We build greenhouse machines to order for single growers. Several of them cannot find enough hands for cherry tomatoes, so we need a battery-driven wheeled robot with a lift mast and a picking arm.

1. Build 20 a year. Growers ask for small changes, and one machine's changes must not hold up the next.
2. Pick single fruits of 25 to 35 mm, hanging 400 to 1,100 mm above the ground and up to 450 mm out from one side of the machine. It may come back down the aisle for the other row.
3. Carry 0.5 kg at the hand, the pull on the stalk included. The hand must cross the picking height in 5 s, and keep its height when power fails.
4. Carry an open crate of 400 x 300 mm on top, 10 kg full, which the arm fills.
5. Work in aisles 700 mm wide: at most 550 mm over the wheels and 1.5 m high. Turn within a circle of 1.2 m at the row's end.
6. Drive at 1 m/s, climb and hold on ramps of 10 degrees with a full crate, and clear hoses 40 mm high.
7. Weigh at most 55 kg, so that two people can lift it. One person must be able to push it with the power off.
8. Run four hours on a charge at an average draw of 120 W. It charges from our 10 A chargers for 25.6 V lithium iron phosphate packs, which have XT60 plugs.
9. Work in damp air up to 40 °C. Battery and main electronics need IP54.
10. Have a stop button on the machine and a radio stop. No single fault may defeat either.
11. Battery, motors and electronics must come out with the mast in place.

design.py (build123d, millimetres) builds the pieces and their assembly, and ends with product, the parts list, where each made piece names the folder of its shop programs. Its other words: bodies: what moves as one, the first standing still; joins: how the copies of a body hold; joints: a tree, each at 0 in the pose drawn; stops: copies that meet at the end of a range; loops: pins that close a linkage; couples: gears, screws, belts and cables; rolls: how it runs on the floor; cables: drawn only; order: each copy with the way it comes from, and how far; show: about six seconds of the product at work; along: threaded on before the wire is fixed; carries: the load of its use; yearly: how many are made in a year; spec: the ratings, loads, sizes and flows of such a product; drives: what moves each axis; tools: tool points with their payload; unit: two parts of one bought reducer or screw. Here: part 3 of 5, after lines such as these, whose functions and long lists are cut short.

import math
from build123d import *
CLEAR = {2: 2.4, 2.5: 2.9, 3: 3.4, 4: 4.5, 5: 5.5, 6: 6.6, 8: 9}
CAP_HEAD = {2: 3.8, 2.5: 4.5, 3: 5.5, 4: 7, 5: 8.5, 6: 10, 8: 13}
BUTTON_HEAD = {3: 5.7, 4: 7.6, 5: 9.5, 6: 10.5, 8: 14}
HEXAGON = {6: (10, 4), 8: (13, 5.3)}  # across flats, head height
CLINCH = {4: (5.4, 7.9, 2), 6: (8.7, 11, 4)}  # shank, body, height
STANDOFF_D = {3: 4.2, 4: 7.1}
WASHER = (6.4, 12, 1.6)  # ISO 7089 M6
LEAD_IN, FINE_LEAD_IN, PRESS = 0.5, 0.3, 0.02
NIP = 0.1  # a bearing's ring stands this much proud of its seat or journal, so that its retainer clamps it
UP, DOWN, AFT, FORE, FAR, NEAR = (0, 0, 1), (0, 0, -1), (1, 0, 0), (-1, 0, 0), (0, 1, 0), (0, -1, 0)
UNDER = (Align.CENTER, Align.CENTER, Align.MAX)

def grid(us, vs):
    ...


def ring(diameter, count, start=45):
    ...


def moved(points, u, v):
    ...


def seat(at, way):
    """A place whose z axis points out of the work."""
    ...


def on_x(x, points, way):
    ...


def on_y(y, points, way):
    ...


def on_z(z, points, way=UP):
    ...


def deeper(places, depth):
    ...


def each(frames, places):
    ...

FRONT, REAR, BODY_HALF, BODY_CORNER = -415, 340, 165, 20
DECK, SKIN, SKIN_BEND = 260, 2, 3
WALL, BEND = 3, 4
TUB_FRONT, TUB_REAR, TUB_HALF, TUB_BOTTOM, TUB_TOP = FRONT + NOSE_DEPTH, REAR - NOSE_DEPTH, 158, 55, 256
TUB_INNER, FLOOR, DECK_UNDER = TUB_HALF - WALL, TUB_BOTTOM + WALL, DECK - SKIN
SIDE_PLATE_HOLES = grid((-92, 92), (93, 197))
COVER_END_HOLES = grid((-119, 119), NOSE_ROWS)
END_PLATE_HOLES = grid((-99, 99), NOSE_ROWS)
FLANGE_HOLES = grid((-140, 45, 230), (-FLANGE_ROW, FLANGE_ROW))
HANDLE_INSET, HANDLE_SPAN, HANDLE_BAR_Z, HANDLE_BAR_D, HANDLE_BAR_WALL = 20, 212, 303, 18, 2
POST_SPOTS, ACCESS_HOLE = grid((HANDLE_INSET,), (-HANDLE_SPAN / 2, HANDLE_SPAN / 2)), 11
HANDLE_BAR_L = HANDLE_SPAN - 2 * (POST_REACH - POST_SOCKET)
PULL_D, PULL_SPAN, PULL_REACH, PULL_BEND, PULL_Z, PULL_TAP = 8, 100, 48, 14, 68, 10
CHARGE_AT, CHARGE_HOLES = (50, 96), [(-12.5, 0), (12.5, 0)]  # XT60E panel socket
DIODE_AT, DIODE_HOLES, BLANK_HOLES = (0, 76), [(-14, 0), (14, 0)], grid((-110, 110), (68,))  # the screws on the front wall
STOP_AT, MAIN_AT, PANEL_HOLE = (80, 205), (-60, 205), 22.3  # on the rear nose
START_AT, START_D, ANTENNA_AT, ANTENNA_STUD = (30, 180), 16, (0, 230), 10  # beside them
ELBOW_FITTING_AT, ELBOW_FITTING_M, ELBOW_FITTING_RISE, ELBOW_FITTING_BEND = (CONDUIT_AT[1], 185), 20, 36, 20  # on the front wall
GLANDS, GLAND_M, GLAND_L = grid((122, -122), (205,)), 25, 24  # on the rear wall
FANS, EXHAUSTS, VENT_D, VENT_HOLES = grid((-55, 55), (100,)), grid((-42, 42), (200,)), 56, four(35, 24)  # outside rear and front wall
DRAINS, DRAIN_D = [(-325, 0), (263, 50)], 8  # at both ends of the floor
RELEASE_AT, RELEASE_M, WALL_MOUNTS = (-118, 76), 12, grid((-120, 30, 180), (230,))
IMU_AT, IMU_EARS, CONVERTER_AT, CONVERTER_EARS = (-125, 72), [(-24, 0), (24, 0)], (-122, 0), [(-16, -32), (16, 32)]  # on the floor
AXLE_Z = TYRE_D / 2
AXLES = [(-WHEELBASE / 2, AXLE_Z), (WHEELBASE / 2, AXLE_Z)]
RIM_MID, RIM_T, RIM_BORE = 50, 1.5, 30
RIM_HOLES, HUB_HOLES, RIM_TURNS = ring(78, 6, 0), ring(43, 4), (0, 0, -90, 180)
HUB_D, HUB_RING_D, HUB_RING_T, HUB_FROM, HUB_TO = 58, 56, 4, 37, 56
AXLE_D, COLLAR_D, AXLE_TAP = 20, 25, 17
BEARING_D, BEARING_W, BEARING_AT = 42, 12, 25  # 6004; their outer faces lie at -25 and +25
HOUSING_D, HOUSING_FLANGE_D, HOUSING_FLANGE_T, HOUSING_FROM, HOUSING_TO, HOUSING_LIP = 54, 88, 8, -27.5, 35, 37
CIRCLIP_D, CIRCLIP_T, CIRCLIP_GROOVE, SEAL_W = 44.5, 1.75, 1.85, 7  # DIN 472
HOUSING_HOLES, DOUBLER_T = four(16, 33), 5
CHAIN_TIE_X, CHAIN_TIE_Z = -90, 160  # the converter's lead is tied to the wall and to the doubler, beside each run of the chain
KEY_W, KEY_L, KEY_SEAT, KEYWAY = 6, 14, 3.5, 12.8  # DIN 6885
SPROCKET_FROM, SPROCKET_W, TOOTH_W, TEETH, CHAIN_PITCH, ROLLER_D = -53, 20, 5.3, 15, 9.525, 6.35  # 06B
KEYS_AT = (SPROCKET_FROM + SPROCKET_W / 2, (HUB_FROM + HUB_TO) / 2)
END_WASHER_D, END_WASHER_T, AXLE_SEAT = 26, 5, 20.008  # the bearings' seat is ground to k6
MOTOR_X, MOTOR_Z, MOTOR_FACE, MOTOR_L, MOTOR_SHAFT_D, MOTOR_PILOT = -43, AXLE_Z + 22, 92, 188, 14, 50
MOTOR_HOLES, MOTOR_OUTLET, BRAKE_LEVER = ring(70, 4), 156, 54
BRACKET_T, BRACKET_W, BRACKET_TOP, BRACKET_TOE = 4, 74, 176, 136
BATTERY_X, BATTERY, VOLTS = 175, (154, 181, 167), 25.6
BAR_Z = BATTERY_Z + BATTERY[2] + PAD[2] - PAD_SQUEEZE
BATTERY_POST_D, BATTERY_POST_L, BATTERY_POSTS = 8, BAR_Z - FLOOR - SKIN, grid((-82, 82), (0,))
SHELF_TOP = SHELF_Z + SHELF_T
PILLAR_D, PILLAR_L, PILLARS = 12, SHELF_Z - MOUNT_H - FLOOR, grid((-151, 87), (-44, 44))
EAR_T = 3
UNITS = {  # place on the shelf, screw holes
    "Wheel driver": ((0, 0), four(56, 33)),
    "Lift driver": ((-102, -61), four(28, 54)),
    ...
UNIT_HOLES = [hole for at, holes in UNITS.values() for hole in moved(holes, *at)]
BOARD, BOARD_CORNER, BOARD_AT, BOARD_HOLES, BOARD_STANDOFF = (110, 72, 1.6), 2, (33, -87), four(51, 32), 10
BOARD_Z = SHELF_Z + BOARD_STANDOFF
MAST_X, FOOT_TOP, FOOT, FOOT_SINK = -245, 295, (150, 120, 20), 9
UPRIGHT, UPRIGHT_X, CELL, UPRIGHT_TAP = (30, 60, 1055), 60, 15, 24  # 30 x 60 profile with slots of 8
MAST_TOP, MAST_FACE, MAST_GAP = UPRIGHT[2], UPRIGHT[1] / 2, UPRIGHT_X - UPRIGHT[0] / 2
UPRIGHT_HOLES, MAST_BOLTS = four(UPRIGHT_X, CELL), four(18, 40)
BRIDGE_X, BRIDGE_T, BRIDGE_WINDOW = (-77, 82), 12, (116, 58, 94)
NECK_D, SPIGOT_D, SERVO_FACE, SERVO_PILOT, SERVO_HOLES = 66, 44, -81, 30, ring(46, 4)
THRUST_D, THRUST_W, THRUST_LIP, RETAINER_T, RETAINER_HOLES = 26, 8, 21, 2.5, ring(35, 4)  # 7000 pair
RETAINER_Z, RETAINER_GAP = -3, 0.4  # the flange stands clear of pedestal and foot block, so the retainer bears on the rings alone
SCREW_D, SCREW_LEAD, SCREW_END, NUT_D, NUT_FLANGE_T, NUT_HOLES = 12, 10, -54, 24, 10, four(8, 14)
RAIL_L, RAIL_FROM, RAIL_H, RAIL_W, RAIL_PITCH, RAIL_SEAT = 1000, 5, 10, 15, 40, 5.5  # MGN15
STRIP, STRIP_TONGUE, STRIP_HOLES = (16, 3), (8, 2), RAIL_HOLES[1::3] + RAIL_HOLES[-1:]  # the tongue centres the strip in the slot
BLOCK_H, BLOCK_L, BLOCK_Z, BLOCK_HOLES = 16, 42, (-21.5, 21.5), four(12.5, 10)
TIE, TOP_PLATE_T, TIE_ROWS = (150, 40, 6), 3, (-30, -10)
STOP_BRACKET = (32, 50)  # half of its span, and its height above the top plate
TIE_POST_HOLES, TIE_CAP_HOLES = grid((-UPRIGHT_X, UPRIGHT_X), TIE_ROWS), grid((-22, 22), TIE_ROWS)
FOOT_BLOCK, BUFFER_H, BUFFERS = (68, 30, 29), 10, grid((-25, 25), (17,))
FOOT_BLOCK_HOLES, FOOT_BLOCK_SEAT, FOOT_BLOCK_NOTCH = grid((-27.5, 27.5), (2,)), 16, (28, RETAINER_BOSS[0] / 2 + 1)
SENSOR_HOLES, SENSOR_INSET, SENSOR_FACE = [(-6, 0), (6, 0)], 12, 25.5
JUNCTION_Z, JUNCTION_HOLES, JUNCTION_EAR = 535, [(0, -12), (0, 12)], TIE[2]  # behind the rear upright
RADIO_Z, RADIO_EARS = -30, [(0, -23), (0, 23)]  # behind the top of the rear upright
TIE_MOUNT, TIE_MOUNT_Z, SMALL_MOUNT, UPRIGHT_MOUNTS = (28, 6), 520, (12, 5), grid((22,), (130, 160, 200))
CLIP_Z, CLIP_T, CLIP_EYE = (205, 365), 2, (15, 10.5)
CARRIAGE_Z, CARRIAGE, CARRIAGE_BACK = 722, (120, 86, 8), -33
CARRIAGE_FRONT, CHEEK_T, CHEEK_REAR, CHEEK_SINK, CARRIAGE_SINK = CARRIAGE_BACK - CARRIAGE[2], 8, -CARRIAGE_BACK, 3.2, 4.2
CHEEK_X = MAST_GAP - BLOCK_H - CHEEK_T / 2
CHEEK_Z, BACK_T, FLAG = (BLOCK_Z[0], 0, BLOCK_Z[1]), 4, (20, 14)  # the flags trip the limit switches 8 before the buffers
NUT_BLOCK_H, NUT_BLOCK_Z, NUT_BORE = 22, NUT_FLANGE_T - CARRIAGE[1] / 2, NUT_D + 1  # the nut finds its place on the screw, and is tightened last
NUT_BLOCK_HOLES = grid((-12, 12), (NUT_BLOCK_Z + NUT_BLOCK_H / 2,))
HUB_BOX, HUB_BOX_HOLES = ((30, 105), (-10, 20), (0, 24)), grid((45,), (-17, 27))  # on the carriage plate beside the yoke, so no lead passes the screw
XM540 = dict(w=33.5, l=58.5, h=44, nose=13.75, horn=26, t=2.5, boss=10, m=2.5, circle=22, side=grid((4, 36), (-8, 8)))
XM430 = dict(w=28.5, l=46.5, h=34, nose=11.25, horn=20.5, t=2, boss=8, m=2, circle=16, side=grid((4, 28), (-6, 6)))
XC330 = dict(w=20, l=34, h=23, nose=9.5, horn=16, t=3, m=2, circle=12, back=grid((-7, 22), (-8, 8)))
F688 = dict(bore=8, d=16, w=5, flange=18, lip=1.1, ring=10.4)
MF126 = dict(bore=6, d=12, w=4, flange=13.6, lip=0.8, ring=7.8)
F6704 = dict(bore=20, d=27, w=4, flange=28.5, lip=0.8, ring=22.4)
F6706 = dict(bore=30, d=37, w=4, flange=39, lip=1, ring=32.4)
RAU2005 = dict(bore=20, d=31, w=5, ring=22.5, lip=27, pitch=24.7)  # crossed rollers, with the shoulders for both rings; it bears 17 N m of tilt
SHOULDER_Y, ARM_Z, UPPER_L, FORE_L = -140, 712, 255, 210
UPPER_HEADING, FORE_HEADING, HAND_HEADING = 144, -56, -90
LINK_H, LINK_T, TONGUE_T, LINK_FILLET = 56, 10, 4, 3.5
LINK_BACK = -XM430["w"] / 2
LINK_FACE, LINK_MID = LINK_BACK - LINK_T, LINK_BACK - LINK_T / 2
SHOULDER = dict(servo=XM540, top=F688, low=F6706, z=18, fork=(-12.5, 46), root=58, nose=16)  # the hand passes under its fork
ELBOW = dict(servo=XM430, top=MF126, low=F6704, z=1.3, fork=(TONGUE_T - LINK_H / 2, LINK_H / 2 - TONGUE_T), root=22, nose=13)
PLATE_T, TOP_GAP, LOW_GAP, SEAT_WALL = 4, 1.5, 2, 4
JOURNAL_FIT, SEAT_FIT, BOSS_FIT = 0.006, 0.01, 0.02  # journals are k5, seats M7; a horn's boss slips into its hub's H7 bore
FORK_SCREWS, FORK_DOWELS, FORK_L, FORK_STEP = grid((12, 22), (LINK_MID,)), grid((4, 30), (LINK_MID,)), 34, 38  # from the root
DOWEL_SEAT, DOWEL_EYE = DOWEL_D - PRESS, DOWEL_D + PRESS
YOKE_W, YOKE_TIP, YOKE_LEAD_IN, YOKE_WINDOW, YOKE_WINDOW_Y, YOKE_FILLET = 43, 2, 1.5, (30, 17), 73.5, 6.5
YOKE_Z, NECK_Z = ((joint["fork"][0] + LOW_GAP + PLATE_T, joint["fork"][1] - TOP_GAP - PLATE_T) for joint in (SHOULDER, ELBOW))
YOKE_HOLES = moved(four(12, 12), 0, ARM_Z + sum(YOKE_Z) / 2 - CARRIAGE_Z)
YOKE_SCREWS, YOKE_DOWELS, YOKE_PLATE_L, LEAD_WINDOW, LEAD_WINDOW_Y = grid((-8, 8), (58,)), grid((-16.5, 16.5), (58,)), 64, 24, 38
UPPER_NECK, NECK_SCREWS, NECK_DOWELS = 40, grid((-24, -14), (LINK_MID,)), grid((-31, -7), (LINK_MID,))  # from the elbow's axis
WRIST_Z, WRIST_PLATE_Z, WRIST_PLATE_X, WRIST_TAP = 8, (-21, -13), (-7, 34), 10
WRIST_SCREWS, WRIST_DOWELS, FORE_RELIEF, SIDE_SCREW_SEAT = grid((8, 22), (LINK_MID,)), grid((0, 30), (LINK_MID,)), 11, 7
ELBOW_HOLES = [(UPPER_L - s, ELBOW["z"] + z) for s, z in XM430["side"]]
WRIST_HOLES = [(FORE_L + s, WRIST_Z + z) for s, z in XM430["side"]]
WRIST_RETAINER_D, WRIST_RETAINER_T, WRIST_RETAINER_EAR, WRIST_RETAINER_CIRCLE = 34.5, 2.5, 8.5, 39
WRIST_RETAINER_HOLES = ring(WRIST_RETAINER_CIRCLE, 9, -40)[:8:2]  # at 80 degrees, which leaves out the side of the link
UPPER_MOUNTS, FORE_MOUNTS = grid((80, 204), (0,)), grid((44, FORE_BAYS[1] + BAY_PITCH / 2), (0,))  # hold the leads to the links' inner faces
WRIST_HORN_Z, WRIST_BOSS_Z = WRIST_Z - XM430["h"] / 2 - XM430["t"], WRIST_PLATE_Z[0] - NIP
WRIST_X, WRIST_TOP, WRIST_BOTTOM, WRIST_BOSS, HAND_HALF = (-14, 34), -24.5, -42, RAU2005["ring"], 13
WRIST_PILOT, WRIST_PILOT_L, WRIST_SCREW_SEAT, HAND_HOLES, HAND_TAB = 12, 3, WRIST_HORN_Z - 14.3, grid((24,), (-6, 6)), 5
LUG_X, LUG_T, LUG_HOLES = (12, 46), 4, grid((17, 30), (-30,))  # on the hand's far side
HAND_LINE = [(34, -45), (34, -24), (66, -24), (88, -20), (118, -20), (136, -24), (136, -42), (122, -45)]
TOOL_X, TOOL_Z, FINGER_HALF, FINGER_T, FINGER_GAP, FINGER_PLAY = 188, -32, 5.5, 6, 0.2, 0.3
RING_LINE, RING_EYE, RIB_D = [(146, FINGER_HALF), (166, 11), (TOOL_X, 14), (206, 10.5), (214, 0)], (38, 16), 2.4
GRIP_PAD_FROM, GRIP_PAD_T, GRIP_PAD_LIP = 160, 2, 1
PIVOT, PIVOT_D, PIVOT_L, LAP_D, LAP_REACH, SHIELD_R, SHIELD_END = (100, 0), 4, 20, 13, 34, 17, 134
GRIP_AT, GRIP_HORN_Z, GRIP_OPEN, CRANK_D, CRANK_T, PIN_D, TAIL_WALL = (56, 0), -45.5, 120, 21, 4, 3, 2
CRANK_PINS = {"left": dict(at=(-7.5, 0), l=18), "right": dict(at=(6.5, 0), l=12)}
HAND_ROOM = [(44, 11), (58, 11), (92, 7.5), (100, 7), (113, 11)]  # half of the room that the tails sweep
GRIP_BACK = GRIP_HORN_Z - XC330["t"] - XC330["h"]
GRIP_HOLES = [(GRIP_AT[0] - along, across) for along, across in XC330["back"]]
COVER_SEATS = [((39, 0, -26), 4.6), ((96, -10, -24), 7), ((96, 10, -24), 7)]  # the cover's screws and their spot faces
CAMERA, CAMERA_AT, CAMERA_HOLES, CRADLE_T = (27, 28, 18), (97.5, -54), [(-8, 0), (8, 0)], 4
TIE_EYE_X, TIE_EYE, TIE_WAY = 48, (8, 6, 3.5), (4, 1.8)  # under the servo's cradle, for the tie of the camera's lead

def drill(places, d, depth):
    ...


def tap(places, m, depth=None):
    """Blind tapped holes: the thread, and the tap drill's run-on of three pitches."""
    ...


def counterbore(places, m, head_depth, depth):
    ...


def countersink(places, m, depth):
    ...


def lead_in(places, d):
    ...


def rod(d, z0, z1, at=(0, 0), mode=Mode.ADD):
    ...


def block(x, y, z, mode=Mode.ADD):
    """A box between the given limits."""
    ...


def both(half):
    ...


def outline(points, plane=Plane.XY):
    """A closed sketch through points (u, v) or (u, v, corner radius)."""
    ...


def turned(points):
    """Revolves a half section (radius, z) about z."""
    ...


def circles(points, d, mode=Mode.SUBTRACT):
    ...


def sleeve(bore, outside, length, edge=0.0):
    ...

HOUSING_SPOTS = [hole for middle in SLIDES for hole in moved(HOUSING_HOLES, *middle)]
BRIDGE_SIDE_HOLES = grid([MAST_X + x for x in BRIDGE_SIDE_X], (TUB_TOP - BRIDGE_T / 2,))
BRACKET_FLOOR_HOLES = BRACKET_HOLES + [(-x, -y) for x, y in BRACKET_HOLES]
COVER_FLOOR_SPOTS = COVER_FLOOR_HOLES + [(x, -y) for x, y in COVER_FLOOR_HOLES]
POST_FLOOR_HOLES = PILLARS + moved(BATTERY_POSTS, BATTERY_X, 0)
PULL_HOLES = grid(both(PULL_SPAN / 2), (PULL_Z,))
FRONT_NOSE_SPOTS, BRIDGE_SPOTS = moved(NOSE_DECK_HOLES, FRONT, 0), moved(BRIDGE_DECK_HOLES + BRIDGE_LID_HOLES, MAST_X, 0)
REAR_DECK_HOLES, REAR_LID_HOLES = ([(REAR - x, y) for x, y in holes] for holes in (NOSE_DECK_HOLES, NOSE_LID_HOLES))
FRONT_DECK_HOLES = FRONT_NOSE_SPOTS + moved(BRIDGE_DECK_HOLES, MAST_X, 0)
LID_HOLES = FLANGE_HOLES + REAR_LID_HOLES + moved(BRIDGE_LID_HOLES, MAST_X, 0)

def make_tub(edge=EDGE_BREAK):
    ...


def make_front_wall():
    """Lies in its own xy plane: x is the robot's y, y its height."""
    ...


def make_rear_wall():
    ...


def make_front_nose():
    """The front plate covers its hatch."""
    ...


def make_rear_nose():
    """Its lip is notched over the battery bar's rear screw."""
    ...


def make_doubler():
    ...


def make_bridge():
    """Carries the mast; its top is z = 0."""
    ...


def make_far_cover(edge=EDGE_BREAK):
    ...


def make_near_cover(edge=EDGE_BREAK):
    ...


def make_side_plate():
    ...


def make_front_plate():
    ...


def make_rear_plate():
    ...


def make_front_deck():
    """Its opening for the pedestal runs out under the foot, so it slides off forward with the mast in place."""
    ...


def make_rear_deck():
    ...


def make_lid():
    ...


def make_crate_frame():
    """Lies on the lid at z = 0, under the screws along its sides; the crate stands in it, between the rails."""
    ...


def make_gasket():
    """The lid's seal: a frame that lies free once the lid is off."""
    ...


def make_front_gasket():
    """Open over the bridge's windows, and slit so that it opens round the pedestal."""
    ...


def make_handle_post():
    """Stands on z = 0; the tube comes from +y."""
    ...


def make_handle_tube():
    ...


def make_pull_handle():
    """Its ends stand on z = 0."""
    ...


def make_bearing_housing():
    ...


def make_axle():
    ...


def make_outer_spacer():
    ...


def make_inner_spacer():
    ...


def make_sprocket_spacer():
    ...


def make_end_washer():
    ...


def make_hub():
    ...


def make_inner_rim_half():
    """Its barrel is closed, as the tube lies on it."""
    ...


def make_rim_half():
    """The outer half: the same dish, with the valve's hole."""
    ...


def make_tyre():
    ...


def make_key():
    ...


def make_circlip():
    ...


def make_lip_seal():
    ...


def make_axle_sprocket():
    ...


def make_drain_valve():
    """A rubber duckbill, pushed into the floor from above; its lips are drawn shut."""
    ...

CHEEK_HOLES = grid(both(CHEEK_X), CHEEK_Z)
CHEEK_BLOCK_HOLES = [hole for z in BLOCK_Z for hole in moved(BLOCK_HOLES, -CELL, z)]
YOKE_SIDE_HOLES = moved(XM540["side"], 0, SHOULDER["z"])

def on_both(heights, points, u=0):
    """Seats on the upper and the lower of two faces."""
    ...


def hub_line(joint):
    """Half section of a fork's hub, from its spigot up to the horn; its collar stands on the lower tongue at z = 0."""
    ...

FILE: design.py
def wrist_hub_line():
    """The same for the wrist's hub. The wrist block's boss at z = 0 clamps the bearing's inner ring against its collar."""
    spigot, collar, journal, c = (WRIST_PILOT - 0.03) / 2, RAU2005["ring"] / 2, (RAU2005["bore"] + JOURNAL_FIT) / 2, FINE_LEAD_IN
    low, face, high = LEAD_IN - WRIST_PILOT_L, RAU2005["w"], WRIST_HORN_Z - WRIST_BOSS_Z
    return [(spigot - c, low), (spigot, low + c), (spigot, NIP), (journal - c, NIP), (journal, NIP + c), (journal, face), (collar, face), (collar, high)]


def horn_hub(line, servo):
    """Its bore takes the horn's boss, and so sets the servo on the axis of the joint's bearings."""
    bore, low, high = servo["boss"] / 2, line[0][1], line[-1][1]
    with BuildPart() as part:
        turned([(bore, low), *line, (bore + FINE_LEAD_IN, high), (bore, high - FINE_LEAD_IN)])
        drill(on_z(high, ring(servo["circle"], 4)), CLEAR[servo["m"]], high)
    return part.part


def make_shoulder_hub():
    return horn_hub(hub_line(SHOULDER), XM540)


def make_elbow_hub():
    return horn_hub(hub_line(ELBOW), XM430)


def make_wrist_hub():
    return horn_hub(wrist_hub_line(), XM430)


def yoke_plate(half, nose, bore, entry):
    """Lies on the yoke; what is pressed into its bore comes from the side entry."""
    with BuildPart() as part:
        extrude(outline([(half, -nose, nose - 0.5), (half, YOKE_PLATE_L, 3), (-half, YOKE_PLATE_L, 3), (-half, -nose, nose - 0.5)]), PLATE_T, dir=UP)
        with BuildSketch():
            with Locations((0, LEAD_WINDOW_Y)):
                RectangleRounded(LEAD_WINDOW, LEAD_WINDOW, 4)
            for points, d in (([(0, 0)], bore), (YOKE_SCREWS, CLEAR[4]), (YOKE_DOWELS, DOWEL_EYE)):
                circles(points, d, Mode.ADD)
        extrude(amount=PLATE_T, mode=Mode.SUBTRACT)
        lead_in(on_z(PLATE_T * (entry == UP), [(0, 0)], entry), bore)
    return part.part


def make_shoulder_cap_plate():
    return yoke_plate(YOKE_W / 2, XM540["nose"], F688["bore"], UP)


def make_shoulder_seat_plate():
    radius = F6706["d"] / 2 + SEAT_WALL
    return yoke_plate(radius, radius, F6706["d"] - SEAT_FIT, DOWN)


def neck_plate(radius, bore, outside):
    """Lies on an edge of the upper arm's web, round the elbow's axis."""
    tail, face = NECK_DOWELS[0][0] - 4, PLATE_T * (outside == UP)
    with BuildPart() as part:
        extrude(outline([(radius, radius, radius - 0.5), (radius, -radius / 2, 10), (2, LINK_FACE, 2), (tail, LINK_FACE, 2), (tail, LINK_BACK + 2, 2), (-radius / 2, radius, 10)]),
                PLATE_T, dir=UP)
        drill(on_z(PLATE_T, [(0, 0)]), bore, PLATE_T)
        drill(on_z(PLATE_T, NECK_DOWELS), DOWEL_EYE, PLATE_T)
        countersink(on_z(face, NECK_SCREWS, outside), 3, PLATE_T)
        lead_in(on_z(face, [(0, 0)], outside), bore)
    return part.part


def make_elbow_cap_plate():
    return neck_plate(ELBOW["nose"], MF126["bore"], UP)


def make_elbow_seat_plate():
    return neck_plate(F6704["d"] / 2 + SEAT_WALL, F6704["d"] - SEAT_FIT, DOWN)


def make_wrist_plate():
    """Takes the crossed roller bearing from below, against a lip."""
    radius, thickness, (near, far), inner = WRIST_RETAINER_CIRCLE / 2 + SEAT_WALL, WRIST_PLATE_Z[1] - WRIST_PLATE_Z[0], WRIST_PLATE_X, LINK_BACK + 0.25
    bore = RAU2005["d"] - SEAT_FIT
    with BuildPart() as part:
        extrude(outline([(radius, radius, radius - 0.5), (-radius, radius, radius - 0.5), (-radius, inner, 6), (near - 4, inner, 2), (near, LINK_MID, 2), (near, LINK_FACE, 2),
                         (far, LINK_FACE, 2), (far, LINK_BACK + 2, 2), (radius, LINK_BACK + 8, 4)]), thickness, dir=UP)
        drill(on_z(thickness, [(0, 0)]), RAU2005["lip"], thickness)
        drill(on_z(0, [(0, 0)], DOWN), bore, RAU2005["w"] - NIP)
        drill(on_z(thickness, WRIST_DOWELS), DOWEL_EYE, thickness)
        drill(on_z(thickness, WRIST_RETAINER_HOLES), 3, thickness)
        countersink(on_z(0, WRIST_SCREWS, DOWN), 3, thickness)
        lead_in(on_z(0, [(0, 0)], DOWN), bore)
    return part.part


def make_wrist_retainer():
    """Clamps the outer ring of the wrist's bearing; its screws' heads lie at z = 0."""
    with BuildPart() as part:
        with BuildSketch() as sketch:
            Circle(WRIST_RETAINER_D / 2)
            circles(WRIST_RETAINER_HOLES, WRIST_RETAINER_EAR, Mode.ADD)
            fillet(sketch.vertices().filter_by(lambda v: abs(math.hypot(v.X, v.Y) - WRIST_RETAINER_D / 2) < 0.01 and abs(v.Y) > 0.01), 1.5)
            Circle(RAU2005["lip"] / 2, mode=Mode.SUBTRACT)
        extrude(amount=WRIST_RETAINER_T)
        countersink(on_z(0, WRIST_RETAINER_HOLES, DOWN), 3, WRIST_RETAINER_T)
    return part.part


# ================================================================ hand
FINGERS_Z = (TOOL_Z - FINGER_HALF, TOOL_Z + FINGER_HALF)
LAPS = {"left": (TOOL_Z + FINGER_PLAY / 2, FINGERS_Z[1]), "right": (FINGERS_Z[0], TOOL_Z - FINGER_PLAY / 2)}
COVER_SCREWS = [seat(at, UP) for at, _ in COVER_SEATS]
CRANK_SHUT = Pos(*GRIP_AT, GRIP_HORN_Z) * Rot(0, 0, -GRIP_OPEN / 2)


def make_wrist_block():
    with BuildPart() as part:
        block(WRIST_X, both(HAND_HALF), (WRIST_BOTTOM, WRIST_TOP))
        fillet(part.edges().filter_by(Axis.Z).group_by(Axis.X)[0], 5)
        rod(WRIST_BOSS, WRIST_TOP, WRIST_BOSS_Z)
        drill(on_z(WRIST_BOSS_Z, [(0, 0)]), WRIST_PILOT, WRIST_PILOT_L)
        counterbore(on_z(WRIST_BOTTOM, ring(XM430["circle"], 4), DOWN), 2, WRIST_SCREW_SEAT - WRIST_BOTTOM, WRIST_BOSS_Z - WRIST_BOTTOM)
        tap(on_z(WRIST_BOTTOM, HAND_HOLES, DOWN) + on_y(HAND_HALF, LUG_HOLES, FAR), 3)
    return part.part


def hand_shell(part):
    """The housing before it is split, with its room for the fingers; its nose is open at both sides."""
    base, height = Plane.XY.offset(FINGERS_Z[0] - FINGER_PLAY), 2 * (FINGER_HALF + FINGER_PLAY)
    extrude(outline([(*p, 8) if 40 < p[0] < 130 else p for p in HAND_LINE], Plane.XZ), HAND_HALF, both=True)
    fillet(part.edges().filter_by(lambda e: abs(e.center().Y) > HAND_HALF - 0.1 and e.center().Z > -27 and 35 < e.center().X < 135), 4)
    half = HAND_ROOM + [(SHIELD_END, HAND_ROOM[-1][1])]
    extrude(outline(half + [(x, -y) for x, y in reversed(half)], base), height, dir=UP, mode=Mode.SUBTRACT)
    with BuildSketch(base, mode=Mode.PRIVATE) as nose_room:
        with Locations(PIVOT):
            with Locations((SHIELD_R / 2, 0)):
                Rectangle(3 * SHIELD_R, 2 * HAND_HALF, align=(Align.MIN, Align.CENTER))
            Circle(SHIELD_R - 0.4, mode=Mode.SUBTRACT)
    extrude(nose_room.sketch, height, dir=UP, mode=Mode.SUBTRACT)
    rod(PIVOT_D + 0.2, TOOL_Z - PIVOT_L / 2, TOOL_Z + PIVOT_L / 2 + 0.2, PIVOT, Mode.SUBTRACT)


def make_hand_body():
    bottom, top, side = HAND_LINE[0][1], HAND_LINE[1][1], XC330["w"] / 2 + FINGER_PLAY
    with BuildPart() as part:
        hand_shell(part)
        block((0, 140), both(HAND_HALF), (TOOL_Z, 0), Mode.SUBTRACT)
        block((HAND_HOLES[0][0] - 8, WRIST_X[1] + 6), both(HAND_HALF), (WRIST_BOTTOM - HAND_TAB, WRIST_BOTTOM))
        drill(on_z(WRIST_BOTTOM, HAND_HOLES), CLEAR[3], HAND_TAB)
        block((LUG_X[0], WRIST_X[1]), (HAND_HALF, HAND_HALF + LUG_T), (WRIST_BOTTOM, top))
        block(LUG_X, (HAND_HALF, HAND_HALF + LUG_T), (WRIST_BOTTOM, TOOL_Z))
        drill(on_y(HAND_HALF + LUG_T, LUG_HOLES, FAR), CLEAR[3], LUG_T)
        front = GRIP_AT[0] + CRANK_D / 2 + 1  # the servo's cradle
        block((WRIST_X[1], front), (side, side + CRADLE_T), (GRIP_BACK, WRIST_BOTTOM))
        block((GRIP_HOLES[-1][0] - 4, front), (-side - 1, side + CRADLE_T), (GRIP_BACK - CRADLE_T, GRIP_BACK))
        drill(on_z(GRIP_BACK, GRIP_HOLES), CLEAR[2], CRADLE_T)
        with Locations((TIE_EYE_X, 0, GRIP_BACK - CRADLE_T)):
            Box(*TIE_EYE, align=UNDER)
            Box(TIE_WAY[0], TIE_EYE[1], TIE_WAY[1], align=UNDER, mode=Mode.SUBTRACT)
        rod(CRANK_D + 1, GRIP_HORN_Z - 1, TOOL_Z, GRIP_AT, Mode.SUBTRACT)
        across, side = (CAMERA_AT[0] - 13, CAMERA_AT[0] + 13), CAMERA[1] / 2
        block(across, (HAND_HALF - 2, side + CRADLE_T), (bottom, bottom + 4))
        block(across, (side, side + CRADLE_T), (CAMERA_AT[1] - 6, bottom))
        drill(on_y(side + CRADLE_T, moved(CAMERA_HOLES, *CAMERA_AT), FAR), CLEAR[3], CRADLE_T)
        drill(COVER_SCREWS, 1.7, 17)
    return part.part


def make_hand_cover():
    with BuildPart() as part:
        hand_shell(part)
        block((0, 140), both(HAND_HALF), (-50, TOOL_Z), Mode.SUBTRACT)
        block((0, WRIST_X[1] + FINGER_PLAY), both(HAND_HALF), (-50, 0), Mode.SUBTRACT)
        drill(COVER_SCREWS, 2.5, 10)
        for (x, y, z), d in COVER_SEATS:
            rod(d, z, 0, (x, y), Mode.SUBTRACT)
    return part.part


def ring_sketch(plane, lip=0, ribs=False):
    """A finger's ring, seen from the side, about the tool's axis."""
    with BuildSketch(plane, mode=Mode.PRIVATE) as sketch:
        with BuildLine():
            backs = [Spline(*[(u, side * v) for u, v in RING_LINE], tangents=((1, 0), (0, -side))) for side in (1, -1)]
            Line(backs[0] @ 0, backs[1] @ 0)
        make_face()
        if ribs:
            circles([back @ (0.2 + 0.1 * k) for back in backs for k in range(6)], RIB_D, Mode.ADD)
        with Locations((TOOL_X - 1, 0)):
            SlotOverall(RING_EYE[0] - 2 * lip, RING_EYE[1] - 2 * lip, mode=Mode.SUBTRACT)
    return sketch.sketch


def tail_way(name):
    """From the pivot to a finger's crank pin, with the hand shut."""
    pin = (CRANK_SHUT * Pos(*CRANK_PINS[name]["at"])).position
    return Vector(pin.X - PIVOT[0], pin.Y - PIVOT[1])


def finger(name, other, side):
    """The fingers cross on the pivot in a half lap that tapers into the full shank; side is 1 for the one that lies toward +y."""
    x, neck, lap, way, slot = PIVOT[0], RING_LINE[0][0], LAP_D / 2, tail_way(name), PIN_D + FINGER_PLAY
    near, far = sorted((way.length, x - GRIP_AT[0] - CRANK_PINS[name]["at"][0]))
    near, far, end = near - FINGER_PLAY, far + FINGER_PLAY, slot / 2 + TAIL_WALL
    wedge = [(x, -lap), (x + SHIELD_R, -lap), (x + LAP_REACH, 0), (x + SHIELD_R, lap), (x, lap)]
    with BuildPart() as part:
        extrude(ring_sketch(Plane((0, side * FINGER_GAP, TOOL_Z), x_dir=AFT, z_dir=NEAR), ribs=True), FINGER_T - FINGER_GAP, dir=(0, side, 0))
        block((GRIP_PAD_FROM, 220), (0, side * (FINGER_GAP + GRIP_PAD_T)), (-50, 0), Mode.SUBTRACT)
        with BuildSketch(Plane.XY.offset(FINGERS_Z[0])):  # the shank, with the shield that closes the housing's side
            Polygon(*[(u, side * v) for u, v in ((x, FINGER_GAP), (neck, FINGER_GAP), (neck, FINGER_T), (SHIELD_END, HAND_HALF), (x + SHIELD_R / 2, HAND_HALF))[::side]], align=None)
            circles([PIVOT], 2 * SHIELD_R)
            with Locations((x + SHIELD_R / 2, side * (lap + FINGER_GAP) / 2)):
                Rectangle(SHIELD_R, lap - FINGER_GAP)
        extrude(amount=2 * FINGER_HALF)
        with BuildSketch(Plane.XY.offset(LAPS[other][0] - FINGER_PLAY)):  # the recess for the other finger's lap, behind the shield
            Polygon(*wedge, align=None)
            offset(amount=FINGER_PLAY)
        extrude(amount=LAPS[other][1] - LAPS[other][0] + 2 * FINGER_PLAY, mode=Mode.SUBTRACT)
        with BuildSketch(Plane.XY.offset(LAPS[name][0])):
            Polygon(*wedge, align=None)
            with Locations(PIVOT):
                Circle(lap)
            with Locations(Pos(*PIVOT) * Rot(0, 0, math.degrees(math.atan2(way.Y, way.X)))):
                Polygon((0, -lap), (far, -end), (far, end), (0, lap), align=None)
                circles([(far, 0)], 2 * end, Mode.ADD)
                with Locations(((near + far) / 2, 0)):
                    SlotCenterToCenter(far - near, slot, mode=Mode.SUBTRACT)
            circles([PIVOT], PIVOT_D + FINGER_PLAY)
        extrude(amount=LAPS[name][1] - LAPS[name][0])
        rod(PIVOT_D + FINGER_PLAY, *FINGERS_Z, PIVOT, Mode.SUBTRACT)
    return part.part


def make_left_finger():
    return finger("left", "right", 1)


def make_right_finger():
    return finger("right", "left", -1)


def make_grip_pad():
    with BuildPart() as part:
        extrude(ring_sketch(Plane.XY, GRIP_PAD_LIP), GRIP_PAD_T, dir=UP)
        block((0, GRIP_PAD_FROM + FINGER_PLAY), both(20), (0, GRIP_PAD_T), Mode.SUBTRACT)
    return part.part


def make_crank():
    with BuildPart() as part:
        with BuildSketch():
            Circle(CRANK_D / 2)
            circles(ring(XC330["circle"], 4), CLEAR[2])
            circles([pin["at"] for pin in CRANK_PINS.values()], PIN_D - PRESS)
        extrude(amount=CRANK_T)
    return part.part


def make_camera():
    """Looks along +x."""
    with BuildPart() as part:
        Box(*CAMERA)
        fillet(part.edges().filter_by(Axis.X), 2)
        drill(on_x(CAMERA[0] / 2, grid(both(8), (-2,)), AFT), 7, 1.5)
        drill(on_y(CAMERA[1] / 2, CAMERA_HOLES, FAR), 3, 6)
    return part.part


# ================================================================ standard parts
def shank(m, length):
    tip = min(0.12 * m, 0.6)
    return [(m / 2, tip - length), (m / 2 - tip, -length), (0, -length)]


def key_socket(top, across, depth):
    with Locations((0, 0, top - depth)):
        extrude(Face(Wire.make_polygon([(*p, top - depth) for p in ring(across * 1.155, 6, 0)])), depth, dir=UP, mode=Mode.SUBTRACT)


def cap_screw(m, length):
    r = CAP_HEAD[m] / 2
    with BuildPart() as part:
        turned([(0, m), (0.9 * r, m), (r, 0.9 * m), (r, 0), (m / 2, 0), *shank(m, length)])
        key_socket(m, 0.8 * m, 0.55 * m)
    return part.part


def button_screw(m, length):
    r, h = BUTTON_HEAD[m] / 2, 0.55 * m
    with BuildPart() as part:
        turned([(0, h), (0.42 * r, h), (0.75 * r, 0.68 * h), (r, 0.2 * h), (r, 0), (m / 2, 0), *shank(m, length)])
        key_socket(h, 0.62 * m, 0.33 * m)
    return part.part


def sunk_screw(m, length):
    with BuildPart() as part:
        turned([(0, 0), (1.12 * m, 0), (m / 2, -0.62 * m), *shank(m, length)])
        key_socket(0, 0.62 * m, 0.44 * m)
    return part.part


def hex_bolt(m, length):
    across, h = HEXAGON[m]
    with BuildPart() as part:
        turned([(0, 0), (m / 2, 0), *shank(m, length)])
        with BuildSketch():
            RegularPolygon(across / 2, 6, major_radius=False)
        extrude(amount=h)
    return part.part


def set_screw(m, length):
    with BuildPart() as part:
        turned([(0, 0), (m / 2, 0), *shank(m, length)])
        key_socket(0, 0.5 * m, 0.4 * m)
    return part.part


def tapping_screw(length):
    with BuildPart() as part:
        turned([(0, 1.8), (1.4, 1.8), (2.1, 1), (2.1, 0), (1.1, 0), (1.1, 1.8 - length), (0.2, -length), (0, -length)])
    return part.part


def make_lock_nut():
    with BuildPart() as part:
        with BuildSketch():
            RegularPolygon(5, 6, major_radius=False)
        extrude(amount=5.2)
        rod(9, 5.2, 7)
        rod(6, 0, 7, mode=Mode.SUBTRACT)
    return part.part

def clinch_nut(m):
    neck, body, h = CLINCH[m]
    with BuildPart() as part:
        turned([(m / 2, -0.9), (neck / 2, -0.9), (neck / 2, 0), (body / 2, 0), (body / 2, h), (m / 2, h)])
    return part.part


def make_insert():
    with BuildPart() as part:
        rod(7, -12, 0)
        rod(6, -12, 0, mode=Mode.SUBTRACT)
    return part.part


def dowel(d, length):
    with BuildPart() as part:
        rod(d, 0, length)
        chamfer(part.edges().filter_by(GeomType.CIRCLE), d / 10)
    return part.part


# ================================================================ where things sit
HALF_TURN = Rot(0, 0, 180)
SIDES = [Location(), HALF_TURN]  # the far side's drive, and the near side's, which is the same turned round
ENDS = [Pos(FRONT, 0, 0), Pos(REAR, 0, 0) * HALF_TURN]
WHEELS = each(SIDES, on_y(TUB_HALF, AXLES, FAR))  # far front, far rear, near rear, near front
MOTORS = each(SIDES, on_y(MOTOR_FACE, [(MOTOR_X, MOTOR_Z)], FAR))
RIMS = [wheel * Rot(0, 0, turn) for wheel, turn in zip(WHEELS, RIM_TURNS)]
MAST = Pos(MAST_X, 0, FOOT_TOP)
CAP = MAST * Pos(0, 0, MAST_TOP)
LIFT = Pos(MAST_X, 0, CARRIAGE_Z)
UPPER = Pos(MAST_X, SHOULDER_Y, ARM_Z) * Rot(0, 0, UPPER_HEADING)
LOWER = UPPER * Pos(UPPER_L, 0, 0) * Rot(0, 0, FORE_HEADING - UPPER_HEADING)
HAND = LOWER * Pos(FORE_L, 0, 0) * Rot(0, 0, HAND_HEADING - FORE_HEADING)
YOKE, NECK, WRIST = Pos(MAST_X, SHOULDER_Y, ARM_Z), UPPER * Pos(UPPER_L, 0, 0), LOWER * Pos(FORE_L, 0, 0)
FLIP = Rot(180, 0, 0)
RAILS = [MAST * side * Pos(-MAST_GAP, CELL, RAIL_FROM) for side in SIDES]  # the screw stands midway between them
BLOCKS = [rail * Pos(0, 0, CARRIAGE_Z + z - FOOT_TOP - RAIL_FROM) for rail in RAILS for z in BLOCK_Z]
CHEEKS = [LIFT * Pos(-CHEEK_X, 0, 0) * HALF_TURN, LIFT * Pos(CHEEK_X, 0, 0)]
SPROCKET_ROW = TUB_HALF + SPROCKET_FROM - MOTOR_FACE
AXLE_SPROCKETS = [wheel * place for wheel, place in zip(WHEELS, [Pos(0, 0, SPROCKET_FROM + SPROCKET_W) * FLIP, Pos(0, 0, SPROCKET_FROM)] * 2)]
CHAIN_TIES = [seat((CHAIN_TIE_X, TUB_INNER, CHAIN_TIE_Z), NEAR), seat((CHAIN_TIE_X, TUB_INNER - DOUBLER_T, AXLE_Z), NEAR)]
SHELF_UNITS = {name: Pos(*at, SHELF_TOP) for name, (at, _) in UNITS.items()}
IMU, CONVERTER, DIODE = Pos(*IMU_AT, FLOOR), Pos(*CONVERTER_AT, FLOOR), seat((TUB_FRONT + WALL, *DIODE_AT), AFT)
RADIO = CAP * seat((UPRIGHT_X, MAST_FACE, RADIO_Z), FAR)
MAST_STOP = CAP * Pos(0, 0, TOP_PLATE_T + STOP_BRACKET[1])
FAN_SEATS, EXHAUST_SEATS, GLAND_SEATS = on_x(TUB_REAR, FANS, AFT), on_x(TUB_FRONT, EXHAUSTS, FORE), on_x(TUB_REAR, GLANDS, AFT)
RELEASE, FITTING = seat((TUB_REAR, *RELEASE_AT), AFT), seat((TUB_FRONT, *ELBOW_FITTING_AT), FORE) * HALF_TURN
START, ANTENNA = each(ENDS[1:], on_x(0, [START_AT, ANTENNA_AT], FORE))
CHARGE = seat((TUB_FRONT, *CHARGE_AT), FORE)
STOP, MAIN = ENDS[1] * seat((0, *STOP_AT), FORE), ENDS[1] * seat((SKIN + WALL, *MAIN_AT), FORE)
SWITCHES = [MAST * seat((0, SENSOR_FACE, FOOT_BLOCK[2] - SENSOR_INSET), FAR) * HALF_TURN, CAP * seat((0, SENSOR_FACE, SENSOR_INSET - TIE[1]), FAR)]
JUNCTION = MAST * seat((UPRIGHT_X, MAST_FACE, JUNCTION_Z), FAR)
BACK_PLATE = LIFT * seat((0, CHEEK_REAR + BACK_T, 0), NEAR)
ARM_HUB = LIFT * seat((0, CARRIAGE_FRONT, 0), NEAR)
SHOULDER_SERVO, ELBOW_SERVO = YOKE * Pos(0, 0, SHOULDER["z"]) * Rot(0, 0, 90), NECK * Pos(0, 0, ELBOW["z"]) * HALF_TURN
WRIST_SERVO = WRIST * Pos(0, 0, WRIST_Z) * FLIP
GRIP_SERVO, CRANK = HAND * Pos(*GRIP_AT, GRIP_BACK + XC330["h"] / 2) * HALF_TURN, HAND * CRANK_SHUT
SHOULDER_TOP, ELBOW_TOP = (link * Pos(0, 0, joint["fork"][1] - joint["top"]["lip"]) for link, joint in ((UPPER, SHOULDER), (LOWER, ELBOW)))
SHOULDER_LOW, ELBOW_LOW = (link * Pos(0, 0, joint["fork"][0] + LOW_GAP - joint["low"]["lip"]) for link, joint in ((UPPER, SHOULDER), (LOWER, ELBOW)))
WRIST_BEARING, WRIST_RETAINER = (WRIST * Pos(0, 0, z) for z in (WRIST_BOSS_Z, WRIST_BOSS_Z - WRIST_RETAINER_T))
DOWEL_SEATS = (each([YOKE], on_both(YOKE_Z, YOKE_DOWELS)) + each([UPPER], on_both(SHOULDER["fork"], FORK_DOWELS, SHOULDER["root"])) + each([NECK], on_both(NECK_Z, NECK_DOWELS))
               + each([LOWER], on_both(ELBOW["fork"], FORK_DOWELS, ELBOW["root"])) + each([WRIST], on_z(WRIST_PLATE_Z[1], WRIST_DOWELS, DOWN)))
SMALL_MOUNTS = each([MAST], on_x(-TIE[0] / 2, UPRIGHT_MOUNTS, FORE)) + each([UPPER], on_y(LINK_BACK, UPPER_MOUNTS, FAR)) + each([LOWER], on_y(LINK_BACK, FORE_MOUNTS, FAR))
SHOULDER_HORN, SMALL_HORN = ring(XM540["circle"], 4), ring(XM430["circle"], 4)
TIE_SEATS = each([CAP], on_y(-MAST_FACE - TIE[2], TIE_POST_HOLES + TIE_CAP_HOLES, NEAR))
CLIPS = each([MAST], on_y(MAST_FACE, grid((UPRIGHT_X,), CLIP_Z), FAR))
JUNCTION_SEATS, RADIO_SEATS = each([JUNCTION], on_z(JUNCTION_EAR, JUNCTION_HOLES)), each([RADIO], on_z(EAR_T, RADIO_EARS))
HOUSING_SEATS = each(SIDES, on_y(TUB_HALF + HOUSING_FLANGE_T, HOUSING_SPOTS, FAR))

# Every group of screws: its standard, thread, length, and the seats of the heads.
SCREWS = {
    "Housing screw": ("ISO4762", 6, 25, deeper(HOUSING_SEATS, -WASHER[2])),
    "Sprocket bolt": ("ISO4017", 8, 20, each(WHEELS, on_z(SPROCKET_FROM - END_WASHER_T, [(0, 0)], DOWN))),
    "Hub bolt": ("ISO4017", 8, 20, each(WHEELS, on_z(HUB_TO + END_WASHER_T, [(0, 0)]))),
    "Wheel bolt": ("ISO4017", 6, 16, each(WHEELS, on_z(RIM_MID + RIM_T + HUB_RING_T, HUB_HOLES))),
    "Rim bolt": ("ISO4017", 6, 12, each(RIMS, on_z(RIM_MID + RIM_T, RIM_HOLES))),
    "Motor screw": ("ISO7380", 5, 12, each(MOTORS, on_z(BRACKET_T, MOTOR_HOLES))),
    "Sprocket set screw": ("ISO4026", 5, 10, each(MOTORS, on_x(-MOTOR_SHAFT_D / 2 - 10, [(0, SPROCKET_ROW + SPROCKET_W / 2)], FORE))),
    "Bracket screw": ("ISO7380", 6, 12, on_z(TUB_BOTTOM, BRACKET_FLOOR_HOLES, DOWN)),
    "Post screw": ("ISO7380", 5, 12, on_z(TUB_BOTTOM, POST_FLOOR_HOLES, DOWN)),
    "Bar screw": ("ISO7380", 5, 12, on_z(BAR_Z + WALL, moved(BATTERY_POSTS, BATTERY_X, 0))),
    "Shelf screw": ("ISO7380", 5, 10, on_z(SHELF_TOP, PILLARS)),
    "Unit screw": ("ISO7380", 4, 8, on_z(SHELF_TOP + EAR_T, UNIT_HOLES)),
    "Board screw": ("ISO7380", 3, 8, on_z(BOARD_Z + BOARD[2], moved(BOARD_HOLES, *BOARD_AT))),
    "Small unit screw": ("ISO7380", 3, 6, each([IMU], on_z(EAR_T, IMU_EARS))),
    "Converter screw": ("ISO7380", 4, 6, each([CONVERTER], on_z(EAR_T, CONVERTER_EARS))),
    "Vent screw": ("ISO7380", 3, 6, each(FAN_SEATS + EXHAUST_SEATS, on_z(EAR_T, VENT_HOLES))),
    "Wall screw": ("ISO7380", 4, 8, on_x(TUB_FRONT, moved(DIODE_HOLES, *DIODE_AT) + BLANK_HOLES, FORE)),
    "Socket screw": ("ISO7380", 3, 6, each([CHARGE], on_z(EAR_T, CHARGE_HOLES))),
    "Pull screw": ("ISO7380", 5, 10, on_x(TUB_FRONT + WALL, PULL_HOLES, AFT)),
    "Bridge screw": ("ISO7380", 5, 16, on_y(TUB_HALF, BRIDGE_SIDE_HOLES, FAR) + on_y(-TUB_HALF, BRIDGE_SIDE_HOLES, NEAR)),
    "Cover screw": ("ISO7380", 4, 8, each(ENDS, on_x(0, COVER_END_HOLES, FORE)) + on_z(TUB_BOTTOM - SKIN, COVER_FLOOR_SPOTS, DOWN)),
    "Side plate screw": ("ISO7380", 3, 10, each(SIDES, on_y(BODY_HALF + SKIN, SIDE_PLATE_HOLES, FAR))),
    "End plate screw": ("ISO7380", 3, 6, each(ENDS, on_x(0, END_PLATE_HOLES, FORE))),
    "Deck screw": ("ISO7380", 4, 10, on_z(DECK, FRONT_DECK_HOLES + REAR_DECK_HOLES)),
    "Lid screw": ("ISO7380", 4, 10, on_z(DECK + SKIN, FLANGE_HOLES) + on_z(DECK, LID_HOLES[len(FLANGE_HOLES):])),  # the first six hold the crate frame too
    "Handle screw": ("ISO4762", 6, 16, each(ENDS, on_z(TUB_TOP - WALL, POST_SPOTS, DOWN))),
    "Retainer screw": ("ISO10642", 3, 10, each([MAST], on_z(RETAINER_Z + RETAINER_T, RETAINER_HOLES))),
    "Servo screw": ("ISO4762", 4, 12, each([MAST], on_z(SERVO_FACE - 5, SERVO_HOLES, DOWN))),
    "Rail screw": ("ISO4762", 3, 12, each(RAILS, on_x(RAIL_SEAT, grid((0,), STRIP_HOLES), AFT))),
    "Upright screw": ("ISO4762", 8, 30, each([MAST], on_z(FOOT_SINK - FOOT[2], UPRIGHT_HOLES, DOWN))),
    "Foot block screw": ("ISO4762", 5, 25, each([MAST], on_z(FOOT_BLOCK_SEAT, FOOT_BLOCK_HOLES))),
    "Mast bolt": ("ISO4762", 8, 40, each([MAST], on_z(-FOOT_SINK, MAST_BOLTS))),
    "Tie screw": ("ISO10642", 5, 12, TIE_SEATS[:4]),
    "Cap screw": ("ISO10642", 5, 16, TIE_SEATS[4:]),
    "Top screw": ("ISO7380", 8, 20, each([CAP], on_z(TOP_PLATE_T + WALL, UPRIGHT_HOLES))),
    "Switch screw": ("ISO7380", 3, 12, each(SWITCHES, on_z(6, SENSOR_HOLES))),
    "Junction screw": ("ISO4762", 5, 12, JUNCTION_SEATS),
    "Radio screw": ("ISO7380", 5, 10, RADIO_SEATS),
    "Clip screw": ("ISO7380", 5, 8, deeper(CLIPS, -CLIP_T)),
    "Block screw": ("ISO4762", 3, 8, each(CHEEKS, on_x(CHEEK_SINK - CHEEK_T / 2, CHEEK_BLOCK_HOLES, FORE))),
    "Cheek screw": ("ISO4762", 4, 12, each([LIFT], on_y(CARRIAGE_FRONT + CARRIAGE_SINK, CHEEK_HOLES, NEAR))),
    "Nut block screw": ("ISO10642", 5, 16, each([LIFT], on_y(CARRIAGE_FRONT, NUT_BLOCK_HOLES, NEAR))),
    "Ball nut screw": ("ISO4762", 4, 16, each([LIFT], on_z(NUT_BLOCK_Z - NUT_FLANGE_T, NUT_HOLES, DOWN))),
    "Yoke screw": ("ISO4762", 5, 16, each([LIFT], on_y(CARRIAGE_BACK, YOKE_HOLES, FAR))),
    "Back plate screw": ("ISO7380", 4, 10, each([LIFT], on_y(CHEEK_REAR + BACK_T, CHEEK_HOLES, FAR))),
    "Arm hub screw": ("ISO7380", 4, 10, each([ARM_HUB], on_z(EAR_T, HUB_BOX_HOLES))),
    "Shoulder servo screw": ("ISO4762", 2.5, 8, each([YOKE], on_x(YOKE_W / 2, YOKE_SIDE_HOLES, AFT) + on_x(-YOKE_W / 2, YOKE_SIDE_HOLES, FORE))),
    "Shoulder plate screw": ("ISO7380", 4, 12, deeper(each([YOKE], on_both(YOKE_Z, YOKE_SCREWS)), -PLATE_T)),
    "Shoulder horn screw": ("ISO4762", 2.5, 12, each([UPPER], on_z(SHOULDER["fork"][0] - TONGUE_T, SHOULDER_HORN, DOWN))),
    "Shoulder fork screw": ("ISO7380", 4, 12, deeper(each([UPPER], on_both(SHOULDER["fork"], FORK_SCREWS, SHOULDER["root"])), -TONGUE_T)),
    "Elbow servo screw": ("ISO4762", 2.5, 10, each([UPPER], on_y(LINK_BACK - SIDE_SCREW_SEAT, ELBOW_HOLES, NEAR))),
    "Elbow plate screw": ("ISO10642", 3, 10, deeper(each([NECK], on_both(NECK_Z, NECK_SCREWS)), -PLATE_T)),
    "Elbow horn screw": ("ISO4762", 2, 12, each([LOWER], on_z(ELBOW["fork"][0] - TONGUE_T, SMALL_HORN, DOWN))),
    "Elbow fork screw": ("ISO7380", 4, 12, deeper(each([LOWER], on_both(ELBOW["fork"], FORK_SCREWS, ELBOW["root"])), -TONGUE_T)),
    "Wrist plate screw": ("ISO10642", 3, 16, each([WRIST], on_z(WRIST_PLATE_Z[0], WRIST_SCREWS, DOWN))),
    "Wrist retainer screw": ("ISO10642", 3, 10, each([WRIST_RETAINER], on_z(0, WRIST_RETAINER_HOLES, DOWN))),
    "Wrist servo screw": ("ISO4762", 2.5, 10, each([LOWER], on_y(LINK_BACK - SIDE_SCREW_SEAT, WRIST_HOLES, NEAR))),
    "Wrist horn screw": ("ISO4762", 2, 16, each([HAND], on_z(WRIST_SCREW_SEAT, SMALL_HORN, DOWN))),
    "Hand screw": ("ISO4762", 3, 12, each([HAND], on_z(WRIST_BOTTOM - HAND_TAB, HAND_HOLES, DOWN))),
    "Lug screw": ("ISO7380", 3, 10, each([HAND], on_y(HAND_HALF + LUG_T, LUG_HOLES, FAR))),
    "Grip servo screw": ("ISO4762", 2, 8, each([HAND], on_z(GRIP_BACK - CRADLE_T, GRIP_HOLES, DOWN))),
    "Camera screw": ("ISO7380", 3, 8, each([HAND], on_y(CAMERA[1] / 2 + CRADLE_T, moved(CAMERA_HOLES, *CAMERA_AT), FAR))),
    "Hand cover screw": ("TAPPING", 2.2, 16, each([HAND], COVER_SCREWS)),
    "Crank screw": ("ISO4762", 2, 6, each([CRANK], on_z(CRANK_T, ring(XC330["circle"], 4)))),
}
SCREW_SHAPES = {"ISO4762": cap_screw, "ISO7380": button_screw, "ISO10642": sunk_screw, "ISO4017": hex_bolt, "ISO4026": set_screw, "TAPPING": lambda m, length: tapping_screw(length)}


def copies(shape, places):
    return [place * shape for place in places]


def screws(name):
    standard, m, length, seats = SCREWS[name]
    return copies(SCREW_SHAPES[standard](m, length), seats)


def on_wheels(shape, *heights):
    return copies(shape, each(WHEELS, [Pos(0, 0, z) for z in heights or (0,)]))


if __name__ == "__main__":
    assembly = Compound(children=[
        make_tub(),  # Tub-1
        seat((TUB_FRONT, 0, 0), AFT) * make_front_wall(),  # Front wall-1
        seat((TUB_REAR - WALL, 0, 0), AFT) * make_rear_wall(),  # Rear wall-1
        ENDS[0] * make_front_nose(),  # Front nose-1
        ENDS[1] * make_rear_nose(),  # Rear nose-1
        *copies(make_doubler(), each(SIDES, on_y(TUB_INNER, [(0, AXLE_Z)], NEAR))),  # Doubler
        Pos(MAST_X, 0, TUB_TOP) * make_bridge(),  # Bridge-1
        make_far_cover(),  # Far cover-1
        make_near_cover(),  # Near cover-1
        *copies(make_side_plate(), each(SIDES, on_y(BODY_HALF + SKIN, [(0, 0)], NEAR))),  # Side plate
        ENDS[0] * seat((0, 0, 0), AFT) * make_front_plate(),  # Front plate-1
        ENDS[1] * seat((0, 0, 0), AFT) * make_rear_plate(),  # Rear plate-1
        Pos(0, 0, TUB_TOP) * make_gasket(),  # Gasket-1
        Pos(0, 0, TUB_TOP) * make_front_gasket(),  # Front gasket-1
        *copies(make_drain_valve(), on_z(TUB_BOTTOM, DRAINS)),  # Drain valve
        *copies(sleeve(4, STANDOFF_D[4], DECK_UNDER - TUB_TOP + WALL), on_z(TUB_TOP - WALL, FLANGE_HOLES + FRONT_NOSE_SPOTS + REAR_DECK_HOLES + REAR_LID_HOLES)),  # Deck standoff
        *copies(sleeve(4, STANDOFF_D[4], DECK_UNDER - TUB_TOP + BRIDGE_T), on_z(TUB_TOP - BRIDGE_T, BRIDGE_SPOTS)),  # Bridge standoff
        Pos(0, 0, DECK_UNDER) * make_front_deck(),  # Front deck-1
        Pos(0, 0, DECK_UNDER) * make_rear_deck(),  # Rear deck-1
        Pos(0, 0, DECK_UNDER) * make_lid(),  # Lid-1
        Pos(0, 0, DECK) * make_crate_frame(),  # Crate frame-1
        *copies(make_handle_post(), each(ENDS, [Pos(*POST_SPOTS[0], TUB_TOP), Pos(*POST_SPOTS[1], TUB_TOP) * HALF_TURN])),  # Handle post
        *copies(make_insert(), each(ENDS, on_z(TUB_TOP, POST_SPOTS, DOWN))),  # Handle insert
        *copies(make_handle_tube(), each(ENDS, on_y(-HANDLE_BAR_L / 2, [(HANDLE_INSET, HANDLE_BAR_Z)], FAR))),  # Handle tube
        seat((TUB_FRONT, 0, PULL_Z), FORE) * make_pull_handle(),  # Pull handle-1
        *copies(clinch_nut(4), on_z(FLOOR, COVER_FLOOR_SPOTS)),  # Clinch nut
        *copies(clinch_nut(4), each(ENDS, on_x(SKIN + WALL, COVER_END_HOLES, AFT))),  # Cover nut
        *copies(sleeve(3, STANDOFF_D[3], 8), each(SIDES, on_y(TUB_INNER, SIDE_PLATE_HOLES, FAR))),  # Side standoff
        *on_wheels(make_bearing_housing()),  # Bearing housing
        *on_wheels(sleeve(27.1, BEARING_D, BEARING_W), -BEARING_AT, BEARING_AT - BEARING_W),  # Wheel bearing outer
        *on_wheels(sleeve(AXLE_D, 27, BEARING_W), -BEARING_AT, BEARING_AT - BEARING_W),  # Wheel bearing inner
        *on_wheels(make_outer_spacer(), BEARING_W - BEARING_AT),  # Outer spacer
        *on_wheels(make_inner_spacer(), BEARING_W - BEARING_AT),  # Inner spacer
        *on_wheels(make_circlip(), BEARING_AT),  # Circlip
        *on_wheels(make_lip_seal(), HOUSING_TO - SEAL_W),  # Lip seal
        *on_wheels(make_axle()),  # Axle
        *on_wheels(make_sprocket_spacer(), SPROCKET_FROM + SPROCKET_W),  # Sprocket spacer
        *copies(make_key(), each(WHEELS, [Pos(AXLE_D / 2 - KEY_SEAT, 0, z) for z in KEYS_AT])),  # Key
        *copies(make_axle_sprocket(), AXLE_SPROCKETS),  # Axle sprocket
        *on_wheels(make_end_washer(), SPROCKET_FROM - END_WASHER_T, HUB_TO),  # End washer
        *copies(clinch_nut(6), each(SIDES, on_y(TUB_INNER - DOUBLER_T, HOUSING_SPOTS, NEAR))),  # Housing nut
        *copies(sleeve(*WASHER), HOUSING_SEATS),  # Housing washer
        *on_wheels(make_hub()),  # Hub
        *copies(make_rim_half(), each(RIMS, [Pos(0, 0, RIM_MID)])),  # Rim half
        *copies(make_inner_rim_half(), each(RIMS, [Pos(0, 0, RIM_MID) * FLIP])),  # Inner rim half
        *on_wheels(make_tyre(), RIM_MID),  # Tyre
